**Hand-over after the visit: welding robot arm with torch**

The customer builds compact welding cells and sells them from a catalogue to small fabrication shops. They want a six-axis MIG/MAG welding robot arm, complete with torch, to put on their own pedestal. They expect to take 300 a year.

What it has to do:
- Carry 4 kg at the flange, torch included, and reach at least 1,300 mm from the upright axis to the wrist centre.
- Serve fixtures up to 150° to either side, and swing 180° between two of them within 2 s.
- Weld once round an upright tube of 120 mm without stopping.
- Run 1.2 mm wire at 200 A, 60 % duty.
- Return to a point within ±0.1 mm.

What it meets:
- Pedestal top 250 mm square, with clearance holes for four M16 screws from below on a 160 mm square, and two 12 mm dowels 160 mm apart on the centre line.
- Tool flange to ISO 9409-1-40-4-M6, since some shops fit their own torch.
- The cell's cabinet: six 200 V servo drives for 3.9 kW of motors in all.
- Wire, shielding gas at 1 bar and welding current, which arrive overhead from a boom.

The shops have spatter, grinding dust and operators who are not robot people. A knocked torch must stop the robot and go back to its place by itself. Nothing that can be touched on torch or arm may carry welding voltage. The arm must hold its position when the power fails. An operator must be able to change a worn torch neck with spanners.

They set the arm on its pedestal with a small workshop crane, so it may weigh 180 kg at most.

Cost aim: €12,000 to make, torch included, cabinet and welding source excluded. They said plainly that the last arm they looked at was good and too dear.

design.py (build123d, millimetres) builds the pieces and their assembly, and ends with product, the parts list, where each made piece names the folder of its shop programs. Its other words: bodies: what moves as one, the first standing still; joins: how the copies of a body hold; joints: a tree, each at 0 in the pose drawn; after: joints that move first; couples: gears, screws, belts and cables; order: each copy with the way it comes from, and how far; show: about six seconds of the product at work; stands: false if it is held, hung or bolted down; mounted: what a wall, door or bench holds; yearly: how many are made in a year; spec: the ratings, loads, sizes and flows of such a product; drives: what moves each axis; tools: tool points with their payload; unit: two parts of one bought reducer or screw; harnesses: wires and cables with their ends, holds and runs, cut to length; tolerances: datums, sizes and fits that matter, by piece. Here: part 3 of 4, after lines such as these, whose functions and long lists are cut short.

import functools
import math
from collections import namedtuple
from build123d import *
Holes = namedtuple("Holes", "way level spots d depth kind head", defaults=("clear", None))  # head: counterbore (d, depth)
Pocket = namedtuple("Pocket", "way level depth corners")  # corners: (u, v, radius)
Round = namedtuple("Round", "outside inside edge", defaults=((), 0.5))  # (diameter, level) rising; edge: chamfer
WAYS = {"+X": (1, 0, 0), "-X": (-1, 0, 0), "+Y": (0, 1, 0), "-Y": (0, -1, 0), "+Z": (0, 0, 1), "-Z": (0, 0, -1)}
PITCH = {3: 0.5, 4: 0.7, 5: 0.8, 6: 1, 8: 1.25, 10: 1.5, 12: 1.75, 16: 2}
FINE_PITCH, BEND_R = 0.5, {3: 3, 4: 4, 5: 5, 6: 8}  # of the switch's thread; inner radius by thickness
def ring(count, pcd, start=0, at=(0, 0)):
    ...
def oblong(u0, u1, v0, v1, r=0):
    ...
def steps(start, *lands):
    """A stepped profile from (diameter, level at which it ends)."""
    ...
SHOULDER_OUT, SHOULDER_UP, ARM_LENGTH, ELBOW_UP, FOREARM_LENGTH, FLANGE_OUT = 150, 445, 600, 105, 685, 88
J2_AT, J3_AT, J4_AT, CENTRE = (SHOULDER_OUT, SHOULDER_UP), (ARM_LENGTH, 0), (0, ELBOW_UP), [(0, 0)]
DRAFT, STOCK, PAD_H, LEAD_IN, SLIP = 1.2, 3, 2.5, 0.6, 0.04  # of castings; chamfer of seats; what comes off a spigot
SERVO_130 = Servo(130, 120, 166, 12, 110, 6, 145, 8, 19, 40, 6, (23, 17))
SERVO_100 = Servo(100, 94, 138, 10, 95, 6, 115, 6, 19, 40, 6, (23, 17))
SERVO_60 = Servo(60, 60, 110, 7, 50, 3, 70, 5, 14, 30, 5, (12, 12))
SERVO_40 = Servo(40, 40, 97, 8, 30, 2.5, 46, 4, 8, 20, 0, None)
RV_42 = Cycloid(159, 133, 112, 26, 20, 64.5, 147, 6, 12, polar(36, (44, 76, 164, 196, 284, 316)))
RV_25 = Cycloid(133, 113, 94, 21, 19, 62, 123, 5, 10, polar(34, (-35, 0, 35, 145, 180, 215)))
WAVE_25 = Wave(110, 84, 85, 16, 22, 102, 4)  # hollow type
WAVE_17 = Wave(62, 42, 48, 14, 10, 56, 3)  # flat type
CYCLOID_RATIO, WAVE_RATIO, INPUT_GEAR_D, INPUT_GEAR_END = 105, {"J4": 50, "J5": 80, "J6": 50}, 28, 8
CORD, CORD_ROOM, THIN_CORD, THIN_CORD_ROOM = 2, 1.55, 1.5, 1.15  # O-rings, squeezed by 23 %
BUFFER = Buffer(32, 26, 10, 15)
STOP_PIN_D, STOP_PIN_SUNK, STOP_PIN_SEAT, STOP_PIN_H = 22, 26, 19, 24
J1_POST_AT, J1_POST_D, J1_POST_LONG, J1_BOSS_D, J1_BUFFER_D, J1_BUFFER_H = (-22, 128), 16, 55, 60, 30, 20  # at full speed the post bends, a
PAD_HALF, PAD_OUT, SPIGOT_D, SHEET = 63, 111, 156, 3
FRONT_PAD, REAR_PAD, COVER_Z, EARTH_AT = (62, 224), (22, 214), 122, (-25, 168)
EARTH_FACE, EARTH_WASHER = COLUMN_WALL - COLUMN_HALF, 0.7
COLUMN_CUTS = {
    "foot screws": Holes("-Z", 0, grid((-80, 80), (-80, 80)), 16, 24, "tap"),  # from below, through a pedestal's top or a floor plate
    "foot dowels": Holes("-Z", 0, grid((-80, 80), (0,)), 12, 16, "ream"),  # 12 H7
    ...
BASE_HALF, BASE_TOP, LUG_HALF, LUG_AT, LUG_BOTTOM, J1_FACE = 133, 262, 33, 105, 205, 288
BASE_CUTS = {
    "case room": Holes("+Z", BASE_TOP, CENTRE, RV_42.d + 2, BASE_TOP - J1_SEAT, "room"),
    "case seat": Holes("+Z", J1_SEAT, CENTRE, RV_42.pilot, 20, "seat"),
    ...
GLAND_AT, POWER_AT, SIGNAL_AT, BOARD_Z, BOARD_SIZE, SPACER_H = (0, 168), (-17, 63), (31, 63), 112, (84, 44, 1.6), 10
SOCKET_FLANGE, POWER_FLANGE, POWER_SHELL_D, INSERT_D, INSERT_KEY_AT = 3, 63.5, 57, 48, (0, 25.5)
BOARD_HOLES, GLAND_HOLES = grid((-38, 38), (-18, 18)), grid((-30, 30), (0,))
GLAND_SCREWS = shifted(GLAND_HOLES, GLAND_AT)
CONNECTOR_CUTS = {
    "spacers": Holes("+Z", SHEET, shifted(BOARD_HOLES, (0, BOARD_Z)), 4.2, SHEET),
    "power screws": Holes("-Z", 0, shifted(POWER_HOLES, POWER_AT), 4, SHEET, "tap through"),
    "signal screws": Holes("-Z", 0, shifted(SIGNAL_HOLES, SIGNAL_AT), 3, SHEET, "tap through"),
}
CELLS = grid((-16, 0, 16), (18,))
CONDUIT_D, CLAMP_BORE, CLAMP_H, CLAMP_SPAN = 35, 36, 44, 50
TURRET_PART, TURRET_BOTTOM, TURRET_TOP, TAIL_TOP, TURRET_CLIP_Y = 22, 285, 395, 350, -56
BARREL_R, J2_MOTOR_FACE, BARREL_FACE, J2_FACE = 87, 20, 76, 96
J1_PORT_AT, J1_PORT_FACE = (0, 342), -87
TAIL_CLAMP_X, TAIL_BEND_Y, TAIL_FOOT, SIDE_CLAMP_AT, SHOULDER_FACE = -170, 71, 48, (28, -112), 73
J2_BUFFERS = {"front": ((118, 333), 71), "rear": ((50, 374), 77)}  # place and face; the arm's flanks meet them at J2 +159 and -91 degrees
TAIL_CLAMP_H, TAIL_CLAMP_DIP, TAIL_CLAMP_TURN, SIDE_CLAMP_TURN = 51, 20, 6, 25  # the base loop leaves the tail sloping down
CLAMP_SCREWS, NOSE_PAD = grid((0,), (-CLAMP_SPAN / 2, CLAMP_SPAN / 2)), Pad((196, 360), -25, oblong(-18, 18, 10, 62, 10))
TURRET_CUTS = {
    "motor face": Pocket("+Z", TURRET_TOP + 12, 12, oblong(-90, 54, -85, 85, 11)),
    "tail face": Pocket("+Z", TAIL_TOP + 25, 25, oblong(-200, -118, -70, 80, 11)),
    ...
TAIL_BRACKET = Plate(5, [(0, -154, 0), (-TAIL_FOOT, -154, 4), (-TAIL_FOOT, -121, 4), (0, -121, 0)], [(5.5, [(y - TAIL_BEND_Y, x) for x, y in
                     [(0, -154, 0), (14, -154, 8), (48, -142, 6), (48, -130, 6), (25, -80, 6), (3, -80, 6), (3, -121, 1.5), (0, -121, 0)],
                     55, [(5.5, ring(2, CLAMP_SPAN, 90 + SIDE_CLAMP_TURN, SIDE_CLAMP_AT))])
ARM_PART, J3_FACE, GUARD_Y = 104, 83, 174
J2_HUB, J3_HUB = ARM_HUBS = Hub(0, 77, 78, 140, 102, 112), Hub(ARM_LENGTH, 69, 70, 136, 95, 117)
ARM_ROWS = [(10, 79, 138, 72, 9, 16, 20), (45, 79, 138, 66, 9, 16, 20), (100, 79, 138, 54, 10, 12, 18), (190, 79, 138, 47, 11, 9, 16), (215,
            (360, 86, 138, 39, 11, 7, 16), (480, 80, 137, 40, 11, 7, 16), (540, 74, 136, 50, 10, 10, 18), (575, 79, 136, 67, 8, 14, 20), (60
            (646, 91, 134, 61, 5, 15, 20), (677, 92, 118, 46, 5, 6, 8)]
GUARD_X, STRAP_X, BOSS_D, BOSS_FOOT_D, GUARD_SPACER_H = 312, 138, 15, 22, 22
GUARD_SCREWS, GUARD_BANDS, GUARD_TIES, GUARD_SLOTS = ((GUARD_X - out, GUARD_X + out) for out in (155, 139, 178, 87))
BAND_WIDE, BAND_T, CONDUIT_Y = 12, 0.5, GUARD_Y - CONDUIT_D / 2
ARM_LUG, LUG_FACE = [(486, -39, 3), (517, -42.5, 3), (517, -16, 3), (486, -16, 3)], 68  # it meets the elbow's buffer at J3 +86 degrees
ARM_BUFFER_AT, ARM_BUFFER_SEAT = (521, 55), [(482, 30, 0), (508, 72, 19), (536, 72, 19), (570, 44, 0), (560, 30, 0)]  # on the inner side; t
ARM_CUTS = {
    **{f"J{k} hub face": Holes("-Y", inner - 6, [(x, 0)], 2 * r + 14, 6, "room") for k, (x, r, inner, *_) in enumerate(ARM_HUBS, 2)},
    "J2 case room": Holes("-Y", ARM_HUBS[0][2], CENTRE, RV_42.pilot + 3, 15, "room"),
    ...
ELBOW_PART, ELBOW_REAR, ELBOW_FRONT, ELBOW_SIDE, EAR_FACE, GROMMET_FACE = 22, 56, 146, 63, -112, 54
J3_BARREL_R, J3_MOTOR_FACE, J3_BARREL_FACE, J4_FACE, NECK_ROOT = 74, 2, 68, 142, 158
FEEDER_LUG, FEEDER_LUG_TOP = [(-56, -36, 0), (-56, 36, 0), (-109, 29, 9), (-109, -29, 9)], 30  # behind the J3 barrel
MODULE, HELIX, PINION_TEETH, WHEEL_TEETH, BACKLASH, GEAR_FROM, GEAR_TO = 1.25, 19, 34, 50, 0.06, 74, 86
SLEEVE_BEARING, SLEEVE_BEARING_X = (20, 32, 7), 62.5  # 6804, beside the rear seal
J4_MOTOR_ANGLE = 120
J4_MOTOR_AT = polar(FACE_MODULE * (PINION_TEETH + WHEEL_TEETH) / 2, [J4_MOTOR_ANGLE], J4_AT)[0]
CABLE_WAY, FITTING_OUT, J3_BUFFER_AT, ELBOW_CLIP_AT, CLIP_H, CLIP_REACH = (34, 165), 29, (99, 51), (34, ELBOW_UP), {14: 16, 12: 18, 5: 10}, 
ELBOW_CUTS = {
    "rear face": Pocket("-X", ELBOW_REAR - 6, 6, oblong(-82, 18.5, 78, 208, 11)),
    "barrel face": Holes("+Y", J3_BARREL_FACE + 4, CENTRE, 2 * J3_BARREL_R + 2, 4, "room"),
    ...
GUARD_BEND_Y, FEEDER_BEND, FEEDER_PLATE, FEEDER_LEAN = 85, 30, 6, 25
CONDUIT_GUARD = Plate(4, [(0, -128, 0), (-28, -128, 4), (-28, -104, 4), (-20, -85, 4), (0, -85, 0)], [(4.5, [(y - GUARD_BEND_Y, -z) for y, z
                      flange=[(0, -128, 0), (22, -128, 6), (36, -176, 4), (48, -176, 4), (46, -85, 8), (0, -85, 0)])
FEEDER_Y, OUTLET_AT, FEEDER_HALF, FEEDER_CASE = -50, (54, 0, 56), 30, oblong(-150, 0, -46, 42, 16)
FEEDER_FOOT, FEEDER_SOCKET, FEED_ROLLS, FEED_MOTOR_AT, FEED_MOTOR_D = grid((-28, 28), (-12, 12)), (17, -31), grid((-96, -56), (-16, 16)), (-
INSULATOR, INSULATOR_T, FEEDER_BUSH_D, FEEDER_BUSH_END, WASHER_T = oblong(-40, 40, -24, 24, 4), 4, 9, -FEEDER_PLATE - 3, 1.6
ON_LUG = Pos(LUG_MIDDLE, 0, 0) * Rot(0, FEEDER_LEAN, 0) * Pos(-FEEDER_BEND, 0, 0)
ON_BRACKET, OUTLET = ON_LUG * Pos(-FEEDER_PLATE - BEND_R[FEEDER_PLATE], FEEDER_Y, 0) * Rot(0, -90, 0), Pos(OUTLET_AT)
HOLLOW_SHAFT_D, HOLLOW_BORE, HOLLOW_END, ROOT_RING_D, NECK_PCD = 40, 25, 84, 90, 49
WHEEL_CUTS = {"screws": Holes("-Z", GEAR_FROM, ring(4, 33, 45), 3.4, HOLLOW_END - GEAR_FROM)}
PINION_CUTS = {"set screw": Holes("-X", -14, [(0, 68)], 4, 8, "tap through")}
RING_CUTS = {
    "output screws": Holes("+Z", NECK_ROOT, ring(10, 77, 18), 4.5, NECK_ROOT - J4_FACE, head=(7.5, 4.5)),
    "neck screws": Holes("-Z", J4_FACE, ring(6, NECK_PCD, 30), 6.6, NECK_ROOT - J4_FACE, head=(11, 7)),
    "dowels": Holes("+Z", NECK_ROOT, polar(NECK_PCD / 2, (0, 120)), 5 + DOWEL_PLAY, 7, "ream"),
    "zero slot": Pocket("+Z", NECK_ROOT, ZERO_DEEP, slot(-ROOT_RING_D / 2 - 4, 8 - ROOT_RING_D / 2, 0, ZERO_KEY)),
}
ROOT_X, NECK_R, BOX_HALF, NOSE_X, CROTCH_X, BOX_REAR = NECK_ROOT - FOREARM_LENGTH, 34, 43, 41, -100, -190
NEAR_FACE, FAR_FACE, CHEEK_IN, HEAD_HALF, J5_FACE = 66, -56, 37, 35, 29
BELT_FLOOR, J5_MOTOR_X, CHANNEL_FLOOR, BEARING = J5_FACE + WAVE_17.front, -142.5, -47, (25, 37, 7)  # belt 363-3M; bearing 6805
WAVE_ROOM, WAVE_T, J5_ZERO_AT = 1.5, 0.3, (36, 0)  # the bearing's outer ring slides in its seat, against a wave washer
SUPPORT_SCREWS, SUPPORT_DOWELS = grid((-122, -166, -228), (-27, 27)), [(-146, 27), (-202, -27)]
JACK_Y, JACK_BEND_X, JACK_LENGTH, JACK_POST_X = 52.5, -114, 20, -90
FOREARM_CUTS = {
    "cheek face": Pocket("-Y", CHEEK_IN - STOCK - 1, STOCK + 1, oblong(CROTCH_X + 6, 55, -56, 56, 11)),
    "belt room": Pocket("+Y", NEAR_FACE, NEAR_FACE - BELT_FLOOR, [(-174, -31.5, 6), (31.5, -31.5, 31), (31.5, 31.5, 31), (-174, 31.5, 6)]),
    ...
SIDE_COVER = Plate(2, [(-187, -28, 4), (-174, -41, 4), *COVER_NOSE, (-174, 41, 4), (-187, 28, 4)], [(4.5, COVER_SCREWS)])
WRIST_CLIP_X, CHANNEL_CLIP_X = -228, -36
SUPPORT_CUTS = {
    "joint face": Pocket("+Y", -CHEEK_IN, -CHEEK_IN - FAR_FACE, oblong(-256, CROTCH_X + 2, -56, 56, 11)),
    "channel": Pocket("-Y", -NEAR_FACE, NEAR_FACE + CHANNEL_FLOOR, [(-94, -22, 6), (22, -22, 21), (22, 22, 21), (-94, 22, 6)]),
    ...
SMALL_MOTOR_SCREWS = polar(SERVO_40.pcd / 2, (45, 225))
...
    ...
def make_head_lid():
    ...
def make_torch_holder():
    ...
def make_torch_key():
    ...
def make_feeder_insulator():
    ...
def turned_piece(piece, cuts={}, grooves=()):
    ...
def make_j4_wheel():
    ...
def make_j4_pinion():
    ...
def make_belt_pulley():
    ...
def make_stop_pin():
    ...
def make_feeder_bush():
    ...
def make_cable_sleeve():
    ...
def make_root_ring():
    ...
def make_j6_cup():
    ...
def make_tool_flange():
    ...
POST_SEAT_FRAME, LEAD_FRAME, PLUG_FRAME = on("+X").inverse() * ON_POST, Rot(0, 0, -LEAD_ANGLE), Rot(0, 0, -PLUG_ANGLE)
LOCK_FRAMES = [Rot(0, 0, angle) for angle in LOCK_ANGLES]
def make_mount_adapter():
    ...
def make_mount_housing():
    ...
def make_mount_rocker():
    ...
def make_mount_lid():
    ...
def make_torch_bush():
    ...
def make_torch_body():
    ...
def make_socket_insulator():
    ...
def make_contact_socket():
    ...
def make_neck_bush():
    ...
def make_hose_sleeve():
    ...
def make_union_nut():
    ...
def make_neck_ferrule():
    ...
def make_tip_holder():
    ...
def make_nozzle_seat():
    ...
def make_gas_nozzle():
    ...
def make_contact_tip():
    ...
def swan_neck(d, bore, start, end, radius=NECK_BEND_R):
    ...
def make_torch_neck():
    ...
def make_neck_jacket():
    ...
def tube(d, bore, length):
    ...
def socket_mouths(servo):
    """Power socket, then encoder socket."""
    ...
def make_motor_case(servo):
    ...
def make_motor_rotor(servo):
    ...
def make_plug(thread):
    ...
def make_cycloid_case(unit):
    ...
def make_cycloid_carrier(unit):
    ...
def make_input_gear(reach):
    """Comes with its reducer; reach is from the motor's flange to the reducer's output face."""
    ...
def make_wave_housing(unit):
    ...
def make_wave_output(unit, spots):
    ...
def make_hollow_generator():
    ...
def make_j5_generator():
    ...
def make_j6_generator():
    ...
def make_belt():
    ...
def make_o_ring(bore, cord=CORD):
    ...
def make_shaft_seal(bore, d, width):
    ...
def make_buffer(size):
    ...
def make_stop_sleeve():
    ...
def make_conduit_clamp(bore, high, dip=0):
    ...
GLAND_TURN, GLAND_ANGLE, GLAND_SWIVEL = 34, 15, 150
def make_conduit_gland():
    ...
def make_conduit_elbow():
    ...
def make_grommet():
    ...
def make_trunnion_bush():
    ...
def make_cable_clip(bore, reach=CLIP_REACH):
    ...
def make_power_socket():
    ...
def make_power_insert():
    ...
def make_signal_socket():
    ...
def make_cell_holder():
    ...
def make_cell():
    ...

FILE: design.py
def make_wire_feeder():
    rear, back = FEEDER_CASE[0][0], FEEDER_CASE[2][1]
    with BuildPart() as feeder:
        extrude(OUTLET * outline("+Y", -FEEDER_HALF, FEEDER_CASE), 2 * FEEDER_HALF)
        fillet(feeder.edges().group_by(Axis.Y)[0] + feeder.edges().group_by(Axis.Y)[-1], 3)
        machine({"roll bay": Pocket("+Y", FEEDER_HALF, FEEDER_HALF + 8, oblong(rear + 22, -24, -38, 36, 8))}, OUTLET)
        for at in FEED_ROLLS:
            add(OUTLET * on("+Y", 0, at) * filled(steps(-8, (30, 6), (12, 12), (18, 20))))
        extrude(OUTLET * disc("+X", rear, 5), -rear)  # wire guides
        for x, _ in FEED_ROLLS[::2]:  # knobs that set the rolls' pressure
            add(OUTLET * Pos(x, 0, back) * filled(steps(0, (8, 3), (18, 13))))
        extrude(OUTLET * disc("-Y", -FEEDER_HALF, 64, (rear / 2, -12)), 14, taper=15)  # gear case and motor
        extrude(OUTLET * outline("-Y", -FEEDER_HALF, oblong(-60, -4, -42, -2, 8)), 22, taper=10)
        add(OUTLET * on("+X", 0, FEED_MOTOR_AT) * filled([(30, -22), (FEED_MOTOR_D, -6), (FEED_MOTOR_D, 78, 5), (24, 78), (24, 84)]))
        extrude(outline("+Z", 0, oblong(-36, 36, -20, 20, 4)), 18)
        extrude(OUTLET * disc("+X", 0, 40), 10)
        extrude(OUTLET * disc("-X", rear, 30), 14)
        machine({"screws": Holes("-Z", 0, FEEDER_FOOT, 6, 16)})
        machine({"torch socket": Holes("+X", 10, CENTRE, 33, 13), "control socket": Holes("+X", 0, [FEEDER_SOCKET], 17, 11),
                 "supply coupling": Holes("-X", rear - 14, CENTRE, 22, 12)}, OUTLET)
    return feeder.part


def make_hose_plug():
    return turned_piece(Round([*steps(-10, (33, 0), (46, 20)), (38, 20), (33, 56)]), {"hose": Holes("+Z", 56, CENTRE, 30, 32)})


def make_hose_nipple():
    with BuildPart() as nipple:
        extrude(hexagon(SOCKET_REAR, 17), -12)
        extrude(disc("+Z", SOCKET_REAR, 12), 11)
        extrude(disc("+Z", SOCKET_REAR, 7), 12, both=True, mode=Mode.SUBTRACT)
    return nipple.part


def make_contact_band():
    d, start, end = BAND_GROOVE.d, BAND_GROOVE.start + 0.1, BAND_GROOVE.end - 0.1
    back = [(d, start), (d, start + 2), (NECK_D + 0.3, (start + end) / 2), (d, end - 2), (d, end)]
    with BuildPart() as band:
        add(spun(back + [(across - 0.4, level) for across, level in reversed(back)]))
        extrude(outline("+Z", start, oblong(0, d, -1.5, 1.5)), end - start, mode=Mode.SUBTRACT)  # rolled from strip, it springs open in its groove
    return band.part


def make_neck_sleeve():
    return swan_neck(NECK_D + 1, NECK_D, NECK_BUSH_END, NECK_END - NECK_THREAD)


def make_nozzle_insulator():
    return turned_piece(NOZZLE_INSULATOR)


def make_mount_spring():
    return tube(SPRING_D - 0.5, SPRING_D / 2 + 0.5, SPRING_TO - SPRING_FROM)


def make_wave_washer():
    rise, r = (WAVE_ROOM + 0.2 - WAVE_T) / 2, BEARING[1] / 2
    with BuildPart() as washer:
        wave = loft([Rot(0, 0, a) * Pos(0, 0, rise - rise * math.cos(math.radians(3 * a))) * outline("+Y", 0, oblong(r - 2.5, r - 0.3, 0, WAVE_T)) for a in range(0, 121, 10)], mode=Mode.PRIVATE)
        with PolarLocations(0, 3):
            add(wave)
    return washer.part


def make_cable_strap():
    _, inner, _, half, *_ = row_at(ARM_ROWS, STRAP_X)
    with BuildPart() as strap:
        for over, mode in ((1.5, Mode.ADD), (0, Mode.SUBTRACT)):
            extrude(arm_section(STRAP_X, over), 6, mode=mode)
        extrude(outline("+X", STRAP_X - 1, oblong(inner + 10, inner + 19, -half - 6, -half - 1, 1)), 8)
    return strap.part


def make_conduit_band():
    """Across the guard plate, down through its slots and round the conduit."""
    with BuildPart() as band:
        for over, mode in ((BAND_T, Mode.ADD), (0, Mode.SUBTRACT)):
            r, top = CONDUIT_D / 2 + over, CONDUIT_D / 2 + SHEET + over
            extrude(outline("+X", -BAND_WIDE / 2, [(-r, -r, r - 0.1), (top, -r, over), (top, r, over), (-r, r, r - 0.1)]), BAND_WIDE, mode=mode)
        extrude(outline("+X", -BAND_WIDE / 2 - 0.5, oblong(3, 13, CONDUIT_D / 2 + 0.2, CONDUIT_D / 2 + 3.5, 1)), BAND_WIDE + 1)
    return band.part


def make_collision_switch():
    shoulder = MOUNT_FRONT - SPRING_TO
    with BuildPart() as switch:
        add(filled([(3, 0, 1.49), (3, 2.2), *steps(2.2, (5, shoulder), (6.5, SWITCH_LONG))]))
        extrude(hexagon(shoulder, 7), 4)
    return switch.part


def make_mount_socket():
    inner, mouth = LEAD_SOCKET
    with BuildPart() as socket:
        extrude(disc("+Z", inner, 5), mouth - inner)
        extrude(hexagon(0, 7), 2.5)
    return socket.part


# ---- Standard parts
CAP_HEAD = {3: (5.5, 2.5), 4: (7, 3), 5: (8.5, 4), 6: (10, 5), 8: (13, 6), 10: (16, 8), 12: (18, 10)}  # across, key
HEXAGON = {4: (7, 3.2), 5: (8, 4.7), 6: (10, 3)}  # across flats, height of the nut


def hexagon(level, across):
    return outline("+Z", level, ring(6, across / math.cos(math.radians(30))))


@functools.cache
def make_cap_screw(d, length):
    head, key = CAP_HEAD[d]
    tip = min(0.12 * d, 0.6)
    with BuildPart() as screw:
        add(filled([(d - 2 * tip, -length), (d, tip - length), (d, 0), (head, 0), (head, 0.9 * d), (0.9 * head, d)]))
        extrude(hexagon(0.45 * d, key), d, mode=Mode.SUBTRACT)
    return screw.part


def make_button_screw():
    with BuildPart() as screw:
        add(filled([(4.8, -12), (6, -11.4), (6, 0), (10.5, 0), (10.5, 0.5), (9, 2.2, 3), (4.8, 3.3)]))
        extrude(hexagon(1.2, 4), 3, mode=Mode.SUBTRACT)
    return screw.part


def make_jack_screw():
    with BuildPart() as screw:
        extrude(hexagon(0, HEXAGON[4][0]), 2.8)
        extrude(disc("-Z", 0, 4), JACK_LENGTH)
    return screw.part


def make_nut(d):
    with BuildPart() as nut:
        extrude(hexagon(0, HEXAGON[d][0]), HEXAGON[d][1])
        Hole(d / 2)
    return nut.part


@functools.cache
def make_set_screw(d, length):
    with BuildPart() as screw:
        add(filled([(0.7 * d, -length), (d, 0.15 * d - length), (d, 0)]))
        extrude(hexagon(-d / 2, d / 2), d, mode=Mode.SUBTRACT)
    return screw.part


def make_lock_screw():
    with BuildPart() as screw:
        add(filled([(1.2, -8), (5, -6.1), (5, 0)]))
        extrude(hexagon(-2.5, 2.5), 3, mode=Mode.SUBTRACT)
    return screw.part


def make_bearing_ring(size, outer):
    bore, d, wide = size
    ring_alone = tube(d, bore + 4.3, wide) if outer else tube(bore + 3.8, bore, wide)
    with BuildPart() as race:
        add(ring_alone)
        with Locations((0, 0, wide / 2)):
            Torus((bore + d) / 4, 1.75 if outer else 1.78, mode=Mode.ADD if outer else Mode.SUBTRACT)
    return race.part


def make_dowel(d, length):
    return filled([(0.8 * d, 0), (d, 0.1 * d), (d, length - 0.1 * d), (0.8 * d, length)])


# ---- Places of the units
J1_REDUCER, J1_MOTOR = on("+Z", J1_FACE), TURRET * on("-Z", TURRET_TOP, x="-X")
J1_CARRIER = TURRET * J1_REDUCER
J2_REDUCER, J2_MOTOR = TURRET * on("+Y", J2_FACE, J2_AT), TURRET * on("+Y", J2_MOTOR_FACE, J2_AT, "+Z")
J2_CARRIER = ARM * on("+Y", J2_FACE)
J3_REDUCER, J3_MOTOR = ELBOW * on("+Y", J3_FACE), ELBOW * on("+Y", J3_MOTOR_FACE, x="-X")
J3_CARRIER = ARM * on("+Y", J3_FACE, J3_AT)
J4_AXIS, J4_MOTOR = ELBOW * on("+X", 0, J4_AT), ELBOW * on("+X", ELBOW_REAR, J4_MOTOR_AT)
J4_REDUCER = J4_AXIS * Pos(0, 0, J4_FACE)
WHEEL_TURN, PINION_TURN = Rot(0, 0, J4_MOTOR_ANGLE + 180 / WHEEL_TEETH), Rot(0, 0, J4_MOTOR_ANGLE - 180)
PINION = ELBOW * on("+X", 0, J4_MOTOR_AT) * PINION_TURN
J5_REDUCER, J5_MOTOR = FOREARM * on("-Y", J5_FACE), FOREARM * on("+Y", BELT_FLOOR, (J5_MOTOR_X, 0), "-X")
J6_AXIS = HEAD * on("+X")
J6_REDUCER, J6_MOTOR = J6_AXIS * Pos(0, 0, J6_FACE), HEAD * on("+X", CUP_SEAT, x="+Z")
CUP = HEAD * on("+X", x="+Z")
TORCH_AXIS, TIP_AXIS = TORCH * on("+X"), TIP * on("+X")
SWITCH, MOUNT_SOCKET = J6_AXIS * on("-Z", MOUNT_FRONT), J6_AXIS * LEAD_FRAME * on("+Y", MOUNT_D / 2, (0, LEAD_X))
PLATE_OUT = PAD_OUT + SHEET
BOARD, GLAND = on("-Y", PLATE_OUT - SPACER_H, (0, BOARD_Z)), on("+Y", PLATE_OUT, GLAND_AT)
TAIL_CLAMP, ON_TAIL = TURRET * Pos(TAIL_CLAMP_X, 0, TAIL_TOP) * Rot(0, 0, TAIL_CLAMP_TURN), TURRET * on("-Z", TAIL_TOP + TAIL_BRACKET.t, (0, TAIL_BEND_Y), "+Y")
SIDE_CLAMP = ON_TAIL * flange_of(TAIL_BRACKET) * on("-Z", 0, SIDE_CLAMP_AT) * Rot(0, 0, -SIDE_CLAMP_TURN)
FITTING = ELBOW * on("+X", ELBOW_FRONT + SHEET, CABLE_WAY)
ELBOW_CLIP, BOX_CLIP = ELBOW * on("-Y", ELBOW_PART - 2, ELBOW_CLIP_AT), FOREARM * on("+Y", FAR_FACE, (WRIST_CLIP_X, 0), "-X")
CHANNEL_CLIP, TURRET_CLIP = FOREARM * on("-Y", CHANNEL_FLOOR, (CHANNEL_CLIP_X, 0)), TURRET * on("+Z", TURRET_TOP, (0, TURRET_CLIP_Y - CLIP_REACH - 2), "-X")
HEAD_CLIP = HEAD * on("-Y", LEDGE_Y, HEAD_CLIP_AT)
MOTORS = {"J1": (J1_MOTOR, SERVO_100), "J2": (J2_MOTOR, SERVO_130), "J3": (J3_MOTOR, SERVO_100), "J4": (J4_MOTOR, SERVO_60), "J5": (J5_MOTOR, SERVO_40), "J6": (J6_MOTOR, SERVO_40)}
Screws = namedtuple("Screws", "body frame way level spots d length")


def into(body, frame, row, grip, length):
    """Cap screws that go through a grip into a row of tapped holes."""
    return Screws(body, frame, row.way, row.level + grip * sum(WAYS[row.way]), row.spots, row.d, length)


SCREWS = {
    "Base screw": into("base", WORLD, COLUMN_CUTS["head screws"], 19, 35),
    "Front cover screw": into("base", WORLD, COLUMN_CUTS["cover screws"], SHEET, 12),
    "Cell holder screw": Screws("base", WORLD, "-Y", -PLATE_OUT, [(0, COVER_Z)], 5, 10),
    "Connector plate screw": into("base", WORLD, COLUMN_CUTS["plate screws"], SHEET, 12),
    "Earth screw": Screws("base", WORLD, "+Y", EARTH_FACE + EARTH_WASHER + 0.8, [EARTH_AT], 6, 12),
    "Gland screw": Screws("base", WORLD, "+Y", PLATE_OUT + 12, GLAND_SCREWS, 5, 20),
    "Power socket screw": Screws("base", WORLD, "+Y", PLATE_OUT + SOCKET_FLANGE, CONNECTOR_CUTS["power screws"].spots, 4, 6),
    "Socket screw": Screws("base", WORLD, "+Y", PLATE_OUT + SOCKET_FLANGE, CONNECTOR_CUTS["signal screws"].spots, 3, 6),
    "Board screw": Screws("base", BOARD, "+Z", BOARD_SIZE[2], BOARD_HOLES, 3, 8),
    "J1 case screw": into("base", WORLD, BASE_CUTS["case screws"], RV_42.flange, 30),
    "J1 carrier screw": Screws("turret", TURRET, "+Z", J1_FACE + 42, RV_42.out_spots, 12, 60),
    "J1 motor screw": into("turret", TURRET, TURRET_CUTS["J1 motor screws"], SERVO_100.flange, 20),
    "J1 gear screw": Screws("J1 rotor", J1_MOTOR, "+Z", 50, CENTRE, 6, 20),
    "J2 case screw": into("turret", TURRET, TURRET_CUTS["case screws"], RV_42.flange, 30),
    "J2 motor screw": into("turret", TURRET, TURRET_CUTS["J2 motor screws"], SERVO_130.flange, 25),
    "J2 gear screw": Screws("J2 rotor", J2_MOTOR, "+Z", 50, CENTRE, 6, 20),
    **{f"J2 {which} buffer screw": into("turret", TURRET, TURRET_CUTS[f"{which} buffer screw"], STOP_PIN_SUNK + STOP_PIN_SEAT, 60) for which in J2_BUFFERS},
    "Tail clamp screw": into("turret", TURRET, TURRET_CUTS["clamp screws"], TAIL_CLAMP_H, 60),
    "Tail bracket screw": into("turret", TURRET, TURRET_CUTS["bracket screws"], TAIL_BRACKET.t, 12),
    "Turret clip screw": into("turret", TURRET, TURRET_CUTS["clip screw"], 3, 8),
    "Side clamp screw": Screws("turret", SIDE_CLAMP, "+Z", CLAMP_H, CLAMP_SCREWS, 5, 55),
    "J2 carrier screw": Screws("upper arm", ARM, "+Y", J2_HUB.floor, RV_42.out_spots, 12, 35),  # tightened to 65 kN each: they hold 2,100 N m
    "J3 carrier screw": Screws("upper arm", ARM, "+Y", J3_HUB.floor, ARM_CUTS["J3 screws"].spots, 10, 50),  # tightened to 45 kN each: they hold 1,380 N m
    "Guard plate screw": into("upper arm", ARM, ARM_CUTS["guard screws"], GUARD_SPACER_H + SHEET, 35),
    "Arm buffer screw": into("upper arm", ARM, ARM_CUTS["J3 buffer screw"], BUFFER.seat, 35),
    "J3 case screw": into("elbow", ELBOW, ELBOW_CUTS["case screws"], RV_25.flange, 30),
    "J3 motor screw": into("elbow", ELBOW, ELBOW_CUTS["J3 motor screws"], SERVO_100.flange, 20),
    "J3 gear screw": Screws("J3 rotor", J3_MOTOR, "+Z", 50, CENTRE, 6, 20),
    "J3 buffer screw": into("elbow", ELBOW, ELBOW_CUTS["buffer screw"], BUFFER.seat, 35),
    "J4 housing screw": into("elbow", ELBOW, ELBOW_CUTS["J4 screws"], WAVE_25.flange, 30),
    "J4 motor screw": into("elbow", ELBOW, ELBOW_CUTS["J4 motor screws"], SERVO_60.flange, 14),
    "J4 wheel screw": Screws("J4 input", J4_AXIS * WHEEL_TURN, "-Z", GEAR_FROM, WHEEL_CUTS["screws"].spots, 3, 16),
    "Front plate screw": into("elbow", ELBOW, ELBOW_CUTS["plate screws"], SHEET, 10),
    "Conduit guard screw": into("elbow", ELBOW, ELBOW_CUTS["guard screws"], SHEET + CONDUIT_GUARD.t, 16),
    "Conduit elbow screw": into("elbow", ELBOW, ELBOW_CUTS["fitting screws"], 2 * SHEET, 12),
    "Feeder bracket screw": into("elbow", ELBOW, ELBOW_CUTS["lug screws"], FEEDER_PLATE, 20),
    "Feeder screw": Screws("elbow", FEEDER_SEAT, "-Z", FEEDER_BUSH_END - WASHER_T, FEEDER_FOOT, 6, 25),
    "Elbow clip screw": into("elbow", ELBOW, ELBOW_CUTS["clip screw"], 3, 8),
    "Root ring screw": Screws("forearm", J4_AXIS, "+Z", NECK_ROOT - 4.5, RING_CUTS["output screws"].spots, 4, 20),
    "Neck screw": into("forearm", FOREARM, FOREARM_CUTS["neck screws"], 9, 20),
    "J5 housing screw": into("forearm", FOREARM, FOREARM_CUTS["J5 screws"], WAVE_17.flange, 16),
    "J5 motor screw": Screws("forearm", J5_MOTOR, "+Z", SHEET, SMALL_MOTOR_SCREWS, 4, 10),
    "Motor plate screw": into("forearm", FOREARM, FOREARM_CUTS["plate screws"], SHEET, 10),
    "Support screw": into("forearm", FOREARM, FOREARM_CUTS["support screws"], 4.5, 12),
    "Left cover screw": into("forearm", FOREARM, FOREARM_CUTS["cover screws"], SIDE_COVER.t, 8),
    "Right cover screw": into("forearm", FOREARM, SUPPORT_CUTS["cover screws"], SIDE_COVER.t, 8),
    "Box clip screw": into("forearm", FOREARM, SUPPORT_CUTS["box clip screw"], 3, 8),
    "Channel clip screw": into("forearm", FOREARM, SUPPORT_CUTS["channel clip screw"], 3, 8),
    "J5 output screw": Screws("head", HEAD, "-Y", J5_FACE - 4, J5_OUT_SCREWS, 4, 10),
    "Head clip screw": into("head", HEAD, HEAD_CUTS["clip screw"], 3, 8),
    "Head lid screw": into("head", HEAD, HEAD_CUTS["lid screws"], 2, 8),
    "J6 motor screw": Screws("head", J6_MOTOR, "+Z", 3.5, SMALL_MOTOR_SCREWS, 4, 10),
    "J6 cup screw": Screws("head", CUP, "+Z", J6_FACE - WAVE_17.front, CUP_SCREWS, 3, 16),
    "J6 housing screw": into("head", HEAD, HEAD_CUTS["J6 screws"], J6_FACE - WAVE_17.front - CUP_SEAT, 25),
    "Flange screw": Screws("tool", J6_AXIS, "+Z", FLANGE_OUT - 8, J6_OUT_SCREWS, 4, 10),
    "Mount lid screw": into("tool", J6_AXIS, HOUSING_CUTS["lid screws"], 2, 16),

    "Post screw": into("tool", TORCH, POST_SEAT_CUTS["post screws"], POST_GRIP, 35),
}
GREASE_PLUGS = [  # body and place of each
    ("base", on("-Z", LUG_BOTTOM)), ("turret", TURRET * on("-Y", J1_PORT_FACE, J1_PORT_AT)), ("turret", TURRET * on("+Z", SHOULDER_UP + BARREL_R - 2, (SHOULDER_OUT, 30))),
    *(("upper arm", ARM * on("+Y", hub.floor, (hub.x, 0))) for hub in ARM_HUBS), ("elbow", ELBOW * on("-X", FEEDER_LUG[-1][0] + 3, ELBOW_CUTS["J3 grease port"].spots[0])),
    *(("elbow", ELBOW * on("-X", ELBOW_REAR, at)) for at in ELBOW_CUTS["J4 grease ports"].spots),
]
SET_SCREWS = [
    ("J4 rotor", PINION * on("-X", -SERVO_60.shaft / 2 - 5, PINION_CUTS["set screw"].spots[0])),
    *(("tool", TORCH * on("+Y", (BUSH_D - SLIP) / 2 + 5, at)) for at in HOLDER_CUTS["set screws"].spots),
    ("tool", J6_AXIS * PLUG_FRAME * on("+Y", MOUNT_D / 2, (0, PLUG_X))),
]
PULLEY_SCREWS = [FOREARM * on("+X", x + 11.5, (PULLEY_SCREW_Y, 0)) for x in (J5_MOTOR_X, 0)]  # on the flats of the shafts


def screws(name):
    row = SCREWS[name]
    return [row.frame * on(row.way, row.level, at) * make_cap_screw(row.d, row.length) for at in row.spots]


def plugs(axis, which):
    frame, servo = MOTORS[axis]
    return frame * Pos(socket_mouths(servo)[which]) * make_plug(servo.plugs[which])


if __name__ == "__main__":
    pulley, stop_pin, feeder_bush = make_belt_pulley(), make_stop_pin(), make_feeder_bush()
    assembly = Compound(children=[
        WORLD * make_column(),  # Column-1
        WORLD * make_base_head(),  # Base head-1
        on("-Y", -PAD_OUT) * make_front_cover(),  # Front cover-1
        Pos(0, -PAD_OUT, COVER_Z) * make_cell_holder(),  # Cell holder-1
        *[Pos(x, y - PAD_OUT, COVER_Z - 25) * make_cell() for x, y in CELLS],  # Backup cell
        on("-Y", PLATE_OUT) * make_connector_plate(),  # Connector plate-1
        on("+Y", PLATE_OUT, POWER_AT) * make_power_socket(),  # Power socket-1
        on("+Y", PLATE_OUT, POWER_AT) * make_power_insert(),  # Power insert-1
        on("+Y", PLATE_OUT, SIGNAL_AT) * make_signal_socket(),  # Signal socket-1
        on("+Y", EARTH_FACE, EARTH_AT) * tube(11, 6.4, EARTH_WASHER),  # Earth lock washer-1
        GLAND * make_conduit_gland(),  # Conduit gland-1
        *[BOARD * Pos(*at, -SPACER_H) * tube(4.2, 3, SPACER_H) for at in BOARD_HOLES],  # Board spacer
        BOARD * make_encoder_board(),  # Encoder board-1
        Pos(*J1_POST_AT, BASE_TOP + J1_BUFFER_H - J1_POST_LONG) * make_dowel(J1_POST_D, J1_POST_LONG),  # J1 stop post-1
        Pos(*J1_POST_AT, BASE_TOP) * tube(J1_BUFFER_D, J1_POST_D - 0.4, J1_BUFFER_H),  # J1 buffer-1
        J1_REDUCER * make_cycloid_case(RV_42),  # J1 reducer case-1
        J1_CARRIER * make_cycloid_carrier(RV_42),  # J1 reducer carrier-1
        J1_MOTOR * make_input_gear(TURRET_TOP - J1_FACE + 2 * INPUT_GEAR_END + 12),  # J1 input gear-1
        J1_MOTOR * make_motor_case(SERVO_100),  # J1 motor stator-1
        J1_MOTOR * make_motor_rotor(SERVO_100),  # J1 motor rotor-1
        TURRET * make_turret(),  # Turret-1
        ON_TAIL * make_tail_bracket(),  # Tail bracket-1
        TAIL_CLAMP * make_conduit_clamp(CLAMP_BORE, TAIL_CLAMP_H, TAIL_CLAMP_DIP),  # Conduit clamp-1
        SIDE_CLAMP * make_conduit_clamp(CONDUIT_D, CLAMP_H),  # Side clamp-1
        *[TURRET * on("+Y", face, at) * stop_pin for at, face in J2_BUFFERS.values()],  # Stop pin
        *[TURRET * on("+Y", face, at) * make_stop_sleeve() for at, face in J2_BUFFERS.values()],  # J2 buffer
        J2_REDUCER * make_cycloid_case(RV_42),  # J2 reducer case-1
        J2_CARRIER * make_cycloid_carrier(RV_42),  # J2 reducer carrier-1
        J2_MOTOR * make_input_gear(J2_FACE - J2_MOTOR_FACE),  # J2 input gear-1
        J2_MOTOR * make_motor_case(SERVO_130),  # J2 motor stator-1
        J2_MOTOR * make_motor_rotor(SERVO_130),  # J2 motor rotor-1
        ARM * make_upper_arm(),  # Upper arm-1
        ARM * on("-Y", GUARD_Y + SHEET) * make_guard_plate(),  # Guard plate-1
        *[ARM * on("-Y", GUARD_Y, at) * tube(10, 5.3, GUARD_SPACER_H) for at in ARM_CUTS["guard screws"].spots],  # Guard spacer
        *[ARM * Pos(x, CONDUIT_Y, 0) * make_conduit_band() for x in GUARD_BANDS],  # Conduit band
        ARM * make_cable_strap(),  # Cable strap-1
        J3_REDUCER * make_cycloid_case(RV_25),  # J3 reducer case-1
        J3_CARRIER * make_cycloid_carrier(RV_25),  # J3 reducer carrier-1
        J3_MOTOR * make_input_gear(J3_FACE - J3_MOTOR_FACE),  # J3 input gear-1
        J3_MOTOR * make_motor_case(SERVO_100),  # J3 motor stator-1
        J3_MOTOR * make_motor_rotor(SERVO_100),  # J3 motor rotor-1
        *[plugs(axis, 0) for axis in ("J1", "J2", "J3")],  # Motor plug
        *[plugs(axis, 1) for axis in ("J1", "J2", "J3")],  # Encoder plug
        plugs("J4", 0),  # J4 motor plug-1
        plugs("J4", 1),  # J4 encoder plug-1
        *[place * Pos(0, 0, -RV_42.front - RV_42.flange - 7.35) * make_o_ring(130) for place in (J1_REDUCER, J2_REDUCER)],  # Case O-ring
        *[place * Pos(0, 0, -0.55) * make_o_ring(100) for place in (J1_CARRIER, J2_CARRIER)],  # Carrier O-ring
        J3_REDUCER * Pos(0, 0, -RV_25.front - RV_25.flange - 7.35) * make_o_ring(110),  # J3 case O-ring-1
        J3_CARRIER * Pos(0, 0, -0.55) * make_o_ring(82),  # J3 carrier O-ring-1
        *[place * Pos(0, 0, 2.95) * make_o_ring(92) for place in (J1_MOTOR, J3_MOTOR)],  # Motor O-ring
        J2_MOTOR * Pos(0, 0, 2.95) * make_o_ring(107),  # J2 motor O-ring-1
        *[place * Pos(0, 0, CORD_ROOM - CORD / 2) * make_o_ring(36) for place in (J2_CARRIER, J3_CARRIER)],  # Arm O-ring
        J4_MOTOR * Pos(0, 0, THIN_CORD_ROOM - THIN_CORD / 2) * make_o_ring(SERVO_60.pilot, THIN_CORD),  # J4 motor O-ring-1
        J4_REDUCER * Pos(0, 0, CORD / 2) * make_o_ring(28),  # Sleeve O-ring-1
        ELBOW * make_elbow_housing(),  # Elbow housing-1
        ELBOW * on("+Y", ELBOW_SIDE - 1, J3_BUFFER_AT) * make_buffer(BUFFER),  # Stop buffer-1
        ARM * on("-Y", LUG_FACE, ARM_BUFFER_AT) * make_buffer(BUFFER),  # Stop buffer-2
        ELBOW * on("+X", ELBOW_FRONT) * make_front_plate(),  # Front plate-1
        ELBOW * on("-X", ELBOW_FRONT + SHEET + CONDUIT_GUARD.t, (GUARD_BEND_Y, 0)) * make_conduit_guard(),  # Conduit guard-1
        ELBOW * on("-X", GROMMET_FACE, CABLE_WAY) * make_grommet(),  # Grommet-1
        FITTING * make_conduit_elbow(),  # Conduit elbow-1
        ELBOW * ON_LUG * on("-Y", J3_MOTOR_FACE, x="-X") * make_feeder_bracket(),  # Feeder bracket-1
        FEEDER_SEAT * make_feeder_insulator(),  # Feeder insulator-1
        *[FEEDER_SEAT * Pos(*at) * feeder_bush for at in FEEDER_FOOT],  # Feeder bush
        *[FEEDER_SEAT * Pos(*at, FEEDER_BUSH_END - WASHER_T) * tube(12, 6.4, WASHER_T) for at in FEEDER_FOOT],  # Feeder washer
        FEEDER_STAND * make_wire_feeder(),  # Wire feeder-1
        FEEDER * on("+X", 10) * make_hose_plug(),  # Hose plug-1
        FEEDER * on("+X", 0, FEEDER_SOCKET) * make_plug(17),  # Feeder plug-1
        J4_REDUCER * make_wave_housing(WAVE_25),  # J4 reducer housing-1
        J4_REDUCER * make_wave_output(WAVE_25, RING_CUTS["output screws"].spots),  # J4 reducer output-1
        J4_REDUCER * WHEEL_TURN * make_hollow_generator(),  # J4 wave generator-1
        J4_AXIS * WHEEL_TURN * make_j4_wheel(),  # J4 wheel-1
        PINION * make_j4_pinion(),  # J4 pinion-1
        J4_MOTOR * make_motor_case(SERVO_60),  # J4 motor stator-1
        J4_MOTOR * PINION_TURN * make_motor_rotor(SERVO_60),  # J4 motor rotor-1
        J4_AXIS * Pos(0, 0, ELBOW_FRONT - 8) * make_shaft_seal(ROOT_RING_D, WAVE_25.d, 8),  # J4 shaft seal-1
        ELBOW * on("-X", ELBOW_REAR + 5, J4_AT) * make_shaft_seal(SLEEVE_BEARING[0], 32, 5),  # Sleeve seal-1
        J4_AXIS * Pos(0, 0, SLEEVE_BEARING_X) * make_bearing_ring(SLEEVE_BEARING, outer=True),  # Sleeve bearing outer ring-1
        J4_AXIS * Pos(0, 0, SLEEVE_BEARING_X) * make_bearing_ring(SLEEVE_BEARING, outer=False),  # Sleeve bearing inner ring-1
        J4_AXIS * make_cable_sleeve(),  # Cable sleeve-1
        J4_AXIS * make_root_ring(),  # Root ring-1
        FOREARM * make_forearm(),  # Forearm-1
        *[FOREARM * on("+X", ROOT_X - 5, at) * make_dowel(5, 10) for at in RING_CUTS["dowels"].spots],  # Dowel
        *[FOREARM * on("+Y", FAR_FACE - 5, at) * make_dowel(5, 10) for at in SUPPORT_DOWELS],  # Dowel
        FOREARM * make_wrist_support(),  # Wrist support-1
        FOREARM * on("-Y", NEAR_FACE + SIDE_COVER.t) * make_side_cover(),  # Side cover-1
        FOREARM * on("-Y", -NEAR_FACE) * make_support_cover(),  # Support cover-1
        *[place * make_cable_clip(12) for place in (ELBOW_CLIP, BOX_CLIP)],  # Cable clip
        TURRET_CLIP * make_cable_clip(14, CLIP_REACH + 2),  # Turret clip-1
        *[place * make_cable_clip(5) for place in (CHANNEL_CLIP, HEAD_CLIP)],  # Channel clip
        J5_REDUCER * make_wave_housing(WAVE_17),  # J5 reducer housing-1
        HEAD * on("-Y", J5_FACE) * make_wave_output(WAVE_17, J5_OUT_SCREWS),  # J5 reducer output-1
        J5_REDUCER * make_j5_generator(),  # J5 wave generator-1
        *[FOREARM * on("+Y", 0, (x, 0)) * pulley for x in (J5_MOTOR_X, 0)],  # Belt pulley
        FOREARM * on("+Y", RIM_Y, (J5_MOTOR_X, 0)) * tube(HUB_D, RIM_BORE, 0.5),  # Pulley rim-1
        *[place * make_set_screw(3, 8) for place in PULLEY_SCREWS],  # Pulley set screw
        FOREARM * on("+Y", BELT_FROM) * make_belt(),  # J5 belt-1
        FOREARM * on("+Y", BELT_FLOOR, (JACK_BEND_X, 0)) * make_motor_plate(),  # Motor plate-1
        FOREARM * on("+Y", CHEEK_IN, (JACK_POST_X, 0)) * make_dowel(5, 20),  # Jack post-1
        FOREARM * on("+X", JACK_POST_X - 2.5 - 2.8, (JACK_Y, 0)) * make_jack_screw(),  # Jack screw-1
        FOREARM * on("+X", JACK_BEND_X + 2 * SHEET, (JACK_Y, 0)) * make_nut(4),  # Jack nut-1
        J5_MOTOR * make_motor_case(SERVO_40),  # J5 motor stator-1
        J5_MOTOR * make_motor_rotor(SERVO_40),  # J5 motor rotor-1
        FOREARM * on("-Y", -CHEEK_IN) * make_bearing_ring(BEARING, outer=True),  # Support bearing outer ring-1
        HEAD * on("-Y", -CHEEK_IN) * make_bearing_ring(BEARING, outer=False),  # Support bearing inner ring-1
        FOREARM * on("+Y", -CHEEK_IN - BEARING[2] - WAVE_ROOM) * make_wave_washer(),  # Wave washer-1
        HEAD * make_wrist_head(),  # Wrist head-1
        HEAD * make_head_lid(),  # Head lid-1
        HEAD * on("-Y", LID_FACE) * make_trunnion_bush(),  # Trunnion bush-1
        *[HEAD * on("+Y", 0.5 - HEAD_HALF, at) * make_dowel(3, 8) for at in LID_DOWELS],  # Lid dowel
        CUP * make_j6_cup(),  # J6 cup-1
        J6_MOTOR * make_motor_case(SERVO_40),  # J6 motor stator-1
        J6_MOTOR * make_motor_rotor(SERVO_40),  # J6 motor rotor-1
        J6_REDUCER * make_wave_housing(WAVE_17),  # J6 reducer housing-1
        J6_REDUCER * make_wave_output(WAVE_17, J6_OUT_SCREWS),  # J6 reducer output-1
        J6_REDUCER * make_j6_generator(),  # J6 wave generator-1
        J6_AXIS * make_tool_flange(),  # Tool flange-1
        J6_AXIS * on("+Z", FLANGE_OUT - 6, FLANGE_CUTS["dowel"].spots[0]) * make_dowel(6, 18),  # Flange dowel-1
        J6_AXIS * make_mount_adapter(),  # Mount adapter-1
        J6_AXIS * make_mount_housing(),  # Mount housing-1
        *[J6_AXIS * Pos(*at, ADAPTER_END - ADAPTER_CUTS["tool screws"].head[1]) * make_button_screw() for at in FLANGE_CUTS["tool screws"].spots],  # Mount screw
        *[J6_AXIS * frame * on("+X", MOUNT_D / 2 + 0.1 + LOCK_DRAW, (0, LOCK_X)) * make_lock_screw() for frame in LOCK_FRAMES],  # Mount lock screw
        J6_AXIS * Pos(0, 0, SPRING_FROM) * make_mount_spring(),  # Mount spring-1
        J6_AXIS * make_mount_rocker(),  # Mount rocker-1
        *[J6_AXIS * Pos(*at, ROCKER_FRONT - 0.5) * Solid.make_sphere(BALL_D / 2) for at in BALLS],  # Seat ball
        SWITCH * make_collision_switch(),  # Collision switch-1
        MOUNT_SOCKET * make_mount_socket(),  # Mount socket-1
        J6_AXIS * make_mount_lid(),  # Mount lid-1
        J6_AXIS * Pos(0, 0, MOUNT_FRONT + 10) * make_set_screw(6, 10),  # Switch screw-1
        J6_AXIS * Pos(0, 0, MOUNT_END) * make_nut(6),  # Switch nut-1
        HEAD * Pos(0, 0, POST_SEAL_Z) * make_post_seal(),  # Post seal-1
        TORCH * make_torch_holder(),  # Torch holder-1
        TORCH_AXIS * make_torch_bush(),  # Torch bush-1
        TORCH_AXIS * make_torch_body(),  # Torch body-1
        TORCH * on("-Z", KEY_SEAT - SHANK_D / 2) * make_torch_key(),  # Torch key-1
        TORCH_AXIS * Pos(*NECK_PIN_AT, 37) * make_dowel(2, 8),  # Neck pin-1
        TORCH_AXIS * make_socket_insulator(),  # Socket insulator-1
        TORCH_AXIS * make_contact_socket(),  # Contact socket-1
        TORCH_AXIS * make_contact_band(),  # Contact band-1
        TORCH_AXIS * Pos(0, 0, GAS_GROOVE.start + 1) * make_o_ring(NECK_D, THIN_CORD),  # Neck O-ring-1
        TORCH_AXIS * make_hose_nipple(),  # Hose nipple-1
        TORCH_AXIS * make_hose_sleeve(),  # Hose sleeve-1
        TORCH * on("-Y", -TORCH_D / 2, (SLEEVE_SCREW_X, 0)) * make_set_screw(4, 10),  # Sleeve set screw-1
        TORCH_AXIS * make_union_nut(),  # Union nut-1
        TORCH_AXIS * make_neck_ferrule(),  # Neck ferrule-1
        TORCH_AXIS * make_neck_bush(),  # Neck bush-1
        TORCH * make_torch_neck(),  # Torch neck-1
        TORCH * make_neck_sleeve(),  # Neck sleeve-1
        TORCH * make_neck_jacket(),  # Neck jacket-1
        TORCH * swan_neck(4, 1.8, -75, JACKET_END + CONTACT_TIP.outside[0][1]),  # Wire liner-1
        TIP_AXIS * make_nozzle_seat(),  # Nozzle seat-1
        TIP_AXIS * make_tip_holder(),  # Tip holder-1
        TIP_AXIS * make_contact_tip(),  # Contact tip-1
        TIP_AXIS * make_nozzle_insulator(),  # Nozzle insulator-1
        TIP_AXIS * make_gas_nozzle(),  # Gas nozzle-1
        *[place * make_set_screw(8, 8) for _, place in GREASE_PLUGS],  # Grease plug
        *[place * make_set_screw(4, 5) for _, place in SET_SCREWS],  # Set screw
        *[SIDE_CLAMP * on("-Z", -TAIL_BRACKET.t, at) * make_nut(5) for at in CLAMP_SCREWS],  # Side clamp nut
        *[on("-Y", PAD_OUT, at) * make_nut(5) for at in GLAND_SCREWS],  # Gland nut
        *screws("Base screw"),  # Base screw
        *screws("Front cover screw"),  # Front cover screw
        *screws("Cell holder screw"),  # Cell holder screw
        *screws("Connector plate screw"),  # Connector plate screw
        *screws("Earth screw"),  # Earth screw
        *screws("Gland screw"),  # Gland screw
        *screws("Power socket screw"),  # Power socket screw
        *screws("Socket screw"),  # Socket screw
        *screws("Board screw"),  # Board screw
        *screws("J1 case screw"),  # J1 case screw
        *screws("J1 carrier screw"),  # J1 carrier screw
        *screws("J1 motor screw"),  # J1 motor screw
        *screws("J1 gear screw"),  # J1 gear screw
        *screws("J2 case screw"),  # J2 case screw
        *screws("J2 motor screw"),  # J2 motor screw
        *screws("J2 gear screw"),  # J2 gear screw
        *screws("J2 front buffer screw"),  # J2 front buffer screw
        *screws("J2 rear buffer screw"),  # J2 rear buffer screw
        *screws("Tail clamp screw"),  # Tail clamp screw
        *screws("Tail bracket screw"),  # Tail bracket screw
        *screws("Turret clip screw"),  # Turret clip screw
        *screws("Side clamp screw"),  # Side clamp screw
        *screws("J2 carrier screw"),  # J2 carrier screw
        *screws("J3 carrier screw"),  # J3 carrier screw
        *screws("Guard plate screw"),  # Guard plate screw
        *screws("Arm buffer screw"),  # Arm buffer screw
        *screws("J3 case screw"),  # J3 case screw
        *screws("J3 motor screw"),  # J3 motor screw
        *screws("J3 gear screw"),  # J3 gear screw
        *screws("J3 buffer screw"),  # J3 buffer screw
        *screws("J4 housing screw"),  # J4 housing screw
        *screws("J4 motor screw"),  # J4 motor screw
        *screws("J4 wheel screw"),  # J4 wheel screw
        *screws("Front plate screw"),  # Front plate screw
        *screws("Conduit guard screw"),  # Conduit guard screw
        *screws("Conduit elbow screw"),  # Conduit elbow screw
        *screws("Feeder bracket screw"),  # Feeder bracket screw
        *screws("Feeder screw"),  # Feeder screw
        *screws("Elbow clip screw"),  # Elbow clip screw
        *screws("Root ring screw"),  # Root ring screw
        *screws("Neck screw"),  # Neck screw
        *screws("J5 housing screw"),  # J5 housing screw
        *screws("J5 motor screw"),  # J5 motor screw
        *screws("Motor plate screw"),  # Motor plate screw
        *screws("Support screw"),  # Support screw
        *screws("Left cover screw"),  # Left cover screw
        *screws("Right cover screw"),  # Right cover screw
        *screws("Box clip screw"),  # Box clip screw
        *screws("Channel clip screw"),  # Channel clip screw
        *screws("J5 output screw"),  # J5 output screw
        *screws("Head clip screw"),  # Head clip screw
        *screws("Head lid screw"),  # Head lid screw
        *screws("J6 motor screw"),  # J6 motor screw
        *screws("J6 cup screw"),  # J6 cup screw
        *screws("J6 housing screw"),  # J6 housing screw
        *screws("Flange screw"),  # Flange screw
        *screws("Mount lid screw"),  # Mount lid screw
        *screws("Post screw"),  # Post screw
    ])

# ---- Product
ORANGE, DARK, GREY = "#e8590c paint", "#3c3c42 paint", "#73767b paint"


def made(name, material, finish, **more):
    return {name: {"folder": name.lower().replace(" ", "_"), "material": material, "finish": finish, **more}}


def bought(name, what, material, finish, grams, **more):
    return {name: {"bought": what, "material": material, "finish": finish, "grams": grams, **more}}


def thread(male, d, pitch, start, end, way="+Z", at=(0, 0), frame=WORLD):
    return {"male": male, "d": d, "pitch": pitch, "from": point(frame, *spot(way, start, *at)), "to": point(frame, *spot(way, end, *at))}


def tapped(d, start, end, spots, way="+Z"):
    return [thread(False, d, PITCH[d], start, end, way, at) for at in spots]


def motor(axis, what, grams):
    servo = MOTORS[axis][1]
    what = f"AC servo motor {what}, 200 V, {servo.frame} mm flange with oil seal, multi-turn absolute encoder with thermal protector ({axis})"
    holes = [thread(False, d, 1, z, z - 11, at=(x, y)) for (x, y, z), d in zip(socket_mouths(servo), servo.plugs)] if servo.plugs else tapped(4, 0, -9, SMALL_MOTOR_SCREWS)  # the smallest come with a tapped flange
    return {**bought(f"{axis} motor stator", what, "steel", "black paint", round(0.78 * grams), threads=holes),
            **bought(f"{axis} motor rotor", what, "steel", "steel", round(0.22 * grams), threads=tapped(servo.key, servo.shaft_h, servo.shaft_h - 18, CENTRE) if servo.key else [])}

def cycloid(axis, size, unit, grams):
    what = f"cycloidal reducer {size}, {CYCLOID_RATIO}:1, with angular-contact main bearings, oil seal and input gear ({axis})"
    return {**bought(f"{axis} reducer case", what, "steel", "blackened steel", round(0.4 * grams)),
            **bought(f"{axis} reducer carrier", what, "steel", "blackened steel", round(0.6 * grams), threads=tapped(unit.out_screw, 0, -2 * unit.out_screw, unit.out_spots)),
            **bought(f"{axis} input gear", what, "steel", "steel", 220)}


def wave(axis, size, spots, housing, output, generator, input_threads=()):
    what = f"strain wave reducer size {size}, {WAVE_RATIO[axis]}:1, with crossed roller bearing ({axis})"
    return {**bought(f"{axis} reducer housing", what, "steel", "steel", housing),
            **bought(f"{axis} reducer output", what, "steel", "steel", output, threads=tapped(4, 0, -11, spots)),
            **bought(f"{axis} wave generator", what, "steel", "steel", generator, threads=input_threads)}


def point(frame, x=0, y=0, z=0):
    return list((frame * Pos(x, y, z)).position)


def toward(frame, way):
    return list((frame * Pos(WAYS.get(way, way))).position - frame.position)


def copies(name, *numbers):
    return [f"{name}-{k}" for k in numbers or range(1, len(SCREWS[name].spots) + 1)]


def ones(*names):
    return [name if name[-1].isdigit() and name[-2] == "-" or name[0] == "@" else f"{name}-1" for name in names]


def put(frame, way, travel, *names):
    return {"put": ones(*names), "from": toward(frame, way), "travel": travel}


def drive(*names):
    return [{"put": copies(name), "from": toward(SCREWS[name].frame, SCREWS[name].way), "travel": SCREWS[name].length + 90} for name in names]


def group(name, first, *steps):
    return {"group": name, "steps": [{"put": ones(*first)}, *steps]}


def plug_grease(*numbers):
    return [put(GREASE_PLUGS[k - 1][1], "+Z", 50, f"Grease plug-{k}") for k in numbers]


def tighten(number):
    return put(SET_SCREWS[number - 1][1], "+Z", 15, f"Set screw-{number}")


def main_reducer(axis, frame, case_ring, carrier_ring):
    return [group(f"{axis} reducer", [f"{axis} reducer case", f"{axis} reducer carrier"], put(frame, "-Z", 30, case_ring), put(frame, "+Z", 20, carrier_ring)),
            put(frame, "+Z", 120, f"@{axis} reducer"), *drive(f"{axis} case screw")]


def main_motor(axis, o_ring):
    frame = MOTORS[axis][0]
    return [group(f"{axis} motor", [f"{axis} motor stator", f"{axis} motor rotor"], put(frame, "+Z", 60, o_ring), put(frame, "+Z", 60, f"{axis} input gear"), *drive(f"{axis} gear screw")),
            put(frame, "-Z", 200, f"@{axis} motor"), *drive(f"{axis} motor screw")]


def plug_in(axis, *names):
    frame = MOTORS[axis][0]
    return {"put": ones(*names), "path": [toward(frame, (0, 0, 10)), toward(frame, (60, 0, 0))]}


PIECES = {
    **made("Column", "cast iron", DARK), **made("Base head", "cast iron", DARK), **made("Turret", "ductile iron", ORANGE),
    **made("Upper arm", "ductile iron", ORANGE), **made("Elbow housing", "aluminium A356", ORANGE), **made("Forearm", "aluminium A356", ORANGE),
    **made("Front cover", "mild steel S235", DARK), **made("Connector plate", "mild steel S235", "zinc steel"), **made("Tail bracket", "mild steel S235", "zinc steel"),
    **made("Guard plate", "mild steel S235", "#55585c paint"), **made("Front plate", "aluminium 5052-H32", "#55585c paint"), **made("Conduit guard", "mild steel S235", "#55585c paint"),
    **made("Feeder bracket", "mild steel S235", DARK), **made("Side cover", "aluminium 5052-H32", GREY), **made("Motor plate", "mild steel S235", "zinc steel"),
    **made("Support cover", "aluminium 5052-H32", GREY), **made("Post seal", "foam", "black rubber"), **made("Encoder board", "FR4", "green plastic"),
    **made("J4 wheel", "alloy steel 42CrMo4", "blackened steel"), **made("J4 pinion", "alloy steel 42CrMo4", "blackened steel"),
    **made("Cable sleeve", "steel C45", "blackened steel"), **made("Root ring", "steel C45", "nickel"), **made("Stop pin", "structural steel S355", "blackened steel"),
    **made("Feeder insulator", "phenolic laminate", "#d9d2bd plastic"), **made("Feeder bush", "phenolic laminate", "#d9d2bd plastic"),
    **made("Wrist support", "aluminium 6061-T6", "#2e2a2a paint"), **made("Wrist head", "aluminium 6061-T6", GREY), **made("Head lid", "aluminium 6061-T6", GREY),
    **made("Belt pulley", "aluminium 6061-T6", "aluminium"), **made("J6 cup", "aluminium 6061-T6", "aluminium"),
    **made("Tool flange", "steel C45", "nickel"), **made("Mount adapter", "steel C45", "nickel"), **made("Mount housing", "aluminium 7075-T6", "aluminium"),
    **made("Mount rocker", "steel C45", "nickel", threads=[thread(False, 5, FINE_PITCH, ROCKER_FRONT, SPRING_TO)]),
    **made("Mount lid", "alloy steel 42CrMo4", "nickel", threads=[thread(False, 6, 1, MOUNT_END, MOUNT_FRONT)]),
    **made("Torch holder", "aluminium 6061-T6", "aluminium"), **made("Torch bush", "phenolic laminate", "#d9d2bd plastic"), **made("Torch key", "phenolic laminate", "#d9d2bd plastic"),
    **made("Torch body", "brass C360", "nickel", threads=[thread(True, 36, 1.5, 42, 32)]),
    **made("Contact socket", "brass C360", "brass", threads=[thread(False, 12, PITCH[12], SOCKET_REAR, SOCKET_REAR + 14)]),
    **made("Socket insulator", "phenolic laminate", "#d9d2bd plastic"), **made("Neck bush", "phenolic laminate", "#d9d2bd plastic"), **made("Hose sleeve", "acetal (POM)", "#353535 plastic"),
    **made("Union nut", "brass C360", "nickel", threads=[thread(False, 36, 1.5, 30, 44.5)]),
    **made("Neck ferrule", "brass C360", "nickel"), **made("Neck jacket", "stainless steel 304", "stainless steel"),
    **made("Torch neck", "copper", "copper", threads=[thread(True, NECK_D, 1, NECK_FACE, NECK_FACE - NECK_THREAD, "+X", frame=TORCH.inverse() * TIP)]),
    **made("Tip holder", "brass C360", "brass", threads=[thread(False, 6, 1, 64, 53), thread(False, NECK_D, 1, TIP_HOLDER.inside[0][1], NECK_FACE - 1.5)]),
    **made("Contact tip", "copper", "copper", threads=[thread(True, 6, 1, 56, 62)]),
    **made("Nozzle seat", "brass C360", "nickel", threads=[thread(True, 22, 1, 16, 5)]),
    **made("Gas nozzle", "copper", "copper", threads=[thread(False, 22, 1, 3, 17)]),
    **motor("J1", "1 kW 3.18 N m 5000 rpm, 24 V brake 8 N m", 4700), **motor("J2", "1.5 kW 7.16 N m 3000 rpm, 24 V brake 13.7 N m", 8200),
    **motor("J3", "1 kW 3.18 N m 5000 rpm, 24 V brake 8 N m", 4700), **motor("J4", "200 W 0.64 N m 6000 rpm, 24 V brake 1.27 N m", 1300),
    **motor("J5", "100 W 0.32 N m 6000 rpm, 24 V brake 0.32 N m", 600), **motor("J6", "100 W 0.32 N m 6000 rpm, 24 V brake 0.32 N m", 600),
    **cycloid("J1", "RV-42N", RV_42, 6300), **cycloid("J2", "RV-42N", RV_42, 6300), **cycloid("J3", "RV-25N", RV_25, 3800),
    **wave("J4", "25, hollow shaft", RING_CUTS["output screws"].spots, 1050, 620, 430, tapped(3, HOLLOW_END - J4_FACE, HOLLOW_END - J4_FACE + 9, WHEEL_CUTS["screws"].spots)),
    **wave("J5", "17, flat, input shaft", J5_OUT_SCREWS, 140, 160, 100), **wave("J6", "17, flat, clamp hub", J6_OUT_SCREWS, 140, 160, 100),
    **bought("J5 belt", "toothed belt HTD 363-3M, 6 mm wide", "rubber", "black rubber", 6),
    **bought("Pulley rim", "shim ring DIN 988 20 x 28 x 0.5", "steel", "steel", 1.2),
    **bought("J4 shaft seal", "radial shaft seal 90 x 110 x 8 NBR", "rubber NBR", "black rubber", 40),
    **bought("Sleeve seal", "radial shaft seal 20 x 32 x 5 NBR", "rubber NBR", "black rubber", 4),
    **bought("Stop buffer", f"polyurethane stop buffer {BUFFER.d} x {BUFFER.h} with steel core", "rubber", "black rubber", 45),
    **bought("J1 buffer", f"polyurethane stop sleeve {J1_BUFFER_D} x {J1_POST_D} x {J1_BUFFER_H}, 95 Shore A", "rubber", "black rubber", 12),
    **bought("J2 buffer", f"polyurethane stop sleeve {BUFFER.d} x {STOP_PIN_D} x {BUFFER.h}, 95 Shore A", "rubber", "black rubber", 13),
    **bought("Wave washer", "wave washer for a 37 mm bearing seat, 2.6 mm high when free, 60 N as fitted", "spring steel", "steel", 0.6, flexible=True),
    **bought("Mount spring", f"die spring ISO 10243 medium load {SPRING_D} x {SPRING_FREE}, {SPRING_RATE} N/mm", "spring steel", "#2a4d9b paint", 48),
    **bought("Neck sleeve", f"braided glass-fibre insulating sleeve {NECK_D} x 0.5, 550 C", "glass fabric", "white plastic", 3, flexible=True),
    **bought("Nozzle insulator", "alumina shoulder bush 13 x 18 x 20", "ceramic", "white plastic", 10),
    **bought("Conduit clamp", "split conduit clamp 36 mm with a sloping bore", "aluminium", "#6d6f72 paint", 105), **bought("Side clamp", "split conduit clamp 35 mm", "aluminium", "#6d6f72 paint", 90),
    **bought("Conduit gland", f"flanged {GLAND_ANGLE} degree swivel gland for 36 mm conduit", "PA6", "black plastic", 45),
    **bought("Conduit elbow", "flanged 90 degree conduit elbow 35 mm", "PA6", "black plastic", 55),
    **bought("Cable clip", "nylon cable clip 12 mm", "PA6", "black plastic", 1), **bought("Channel clip", "nylon cable clip 5 mm", "PA6", "black plastic", 0.8),
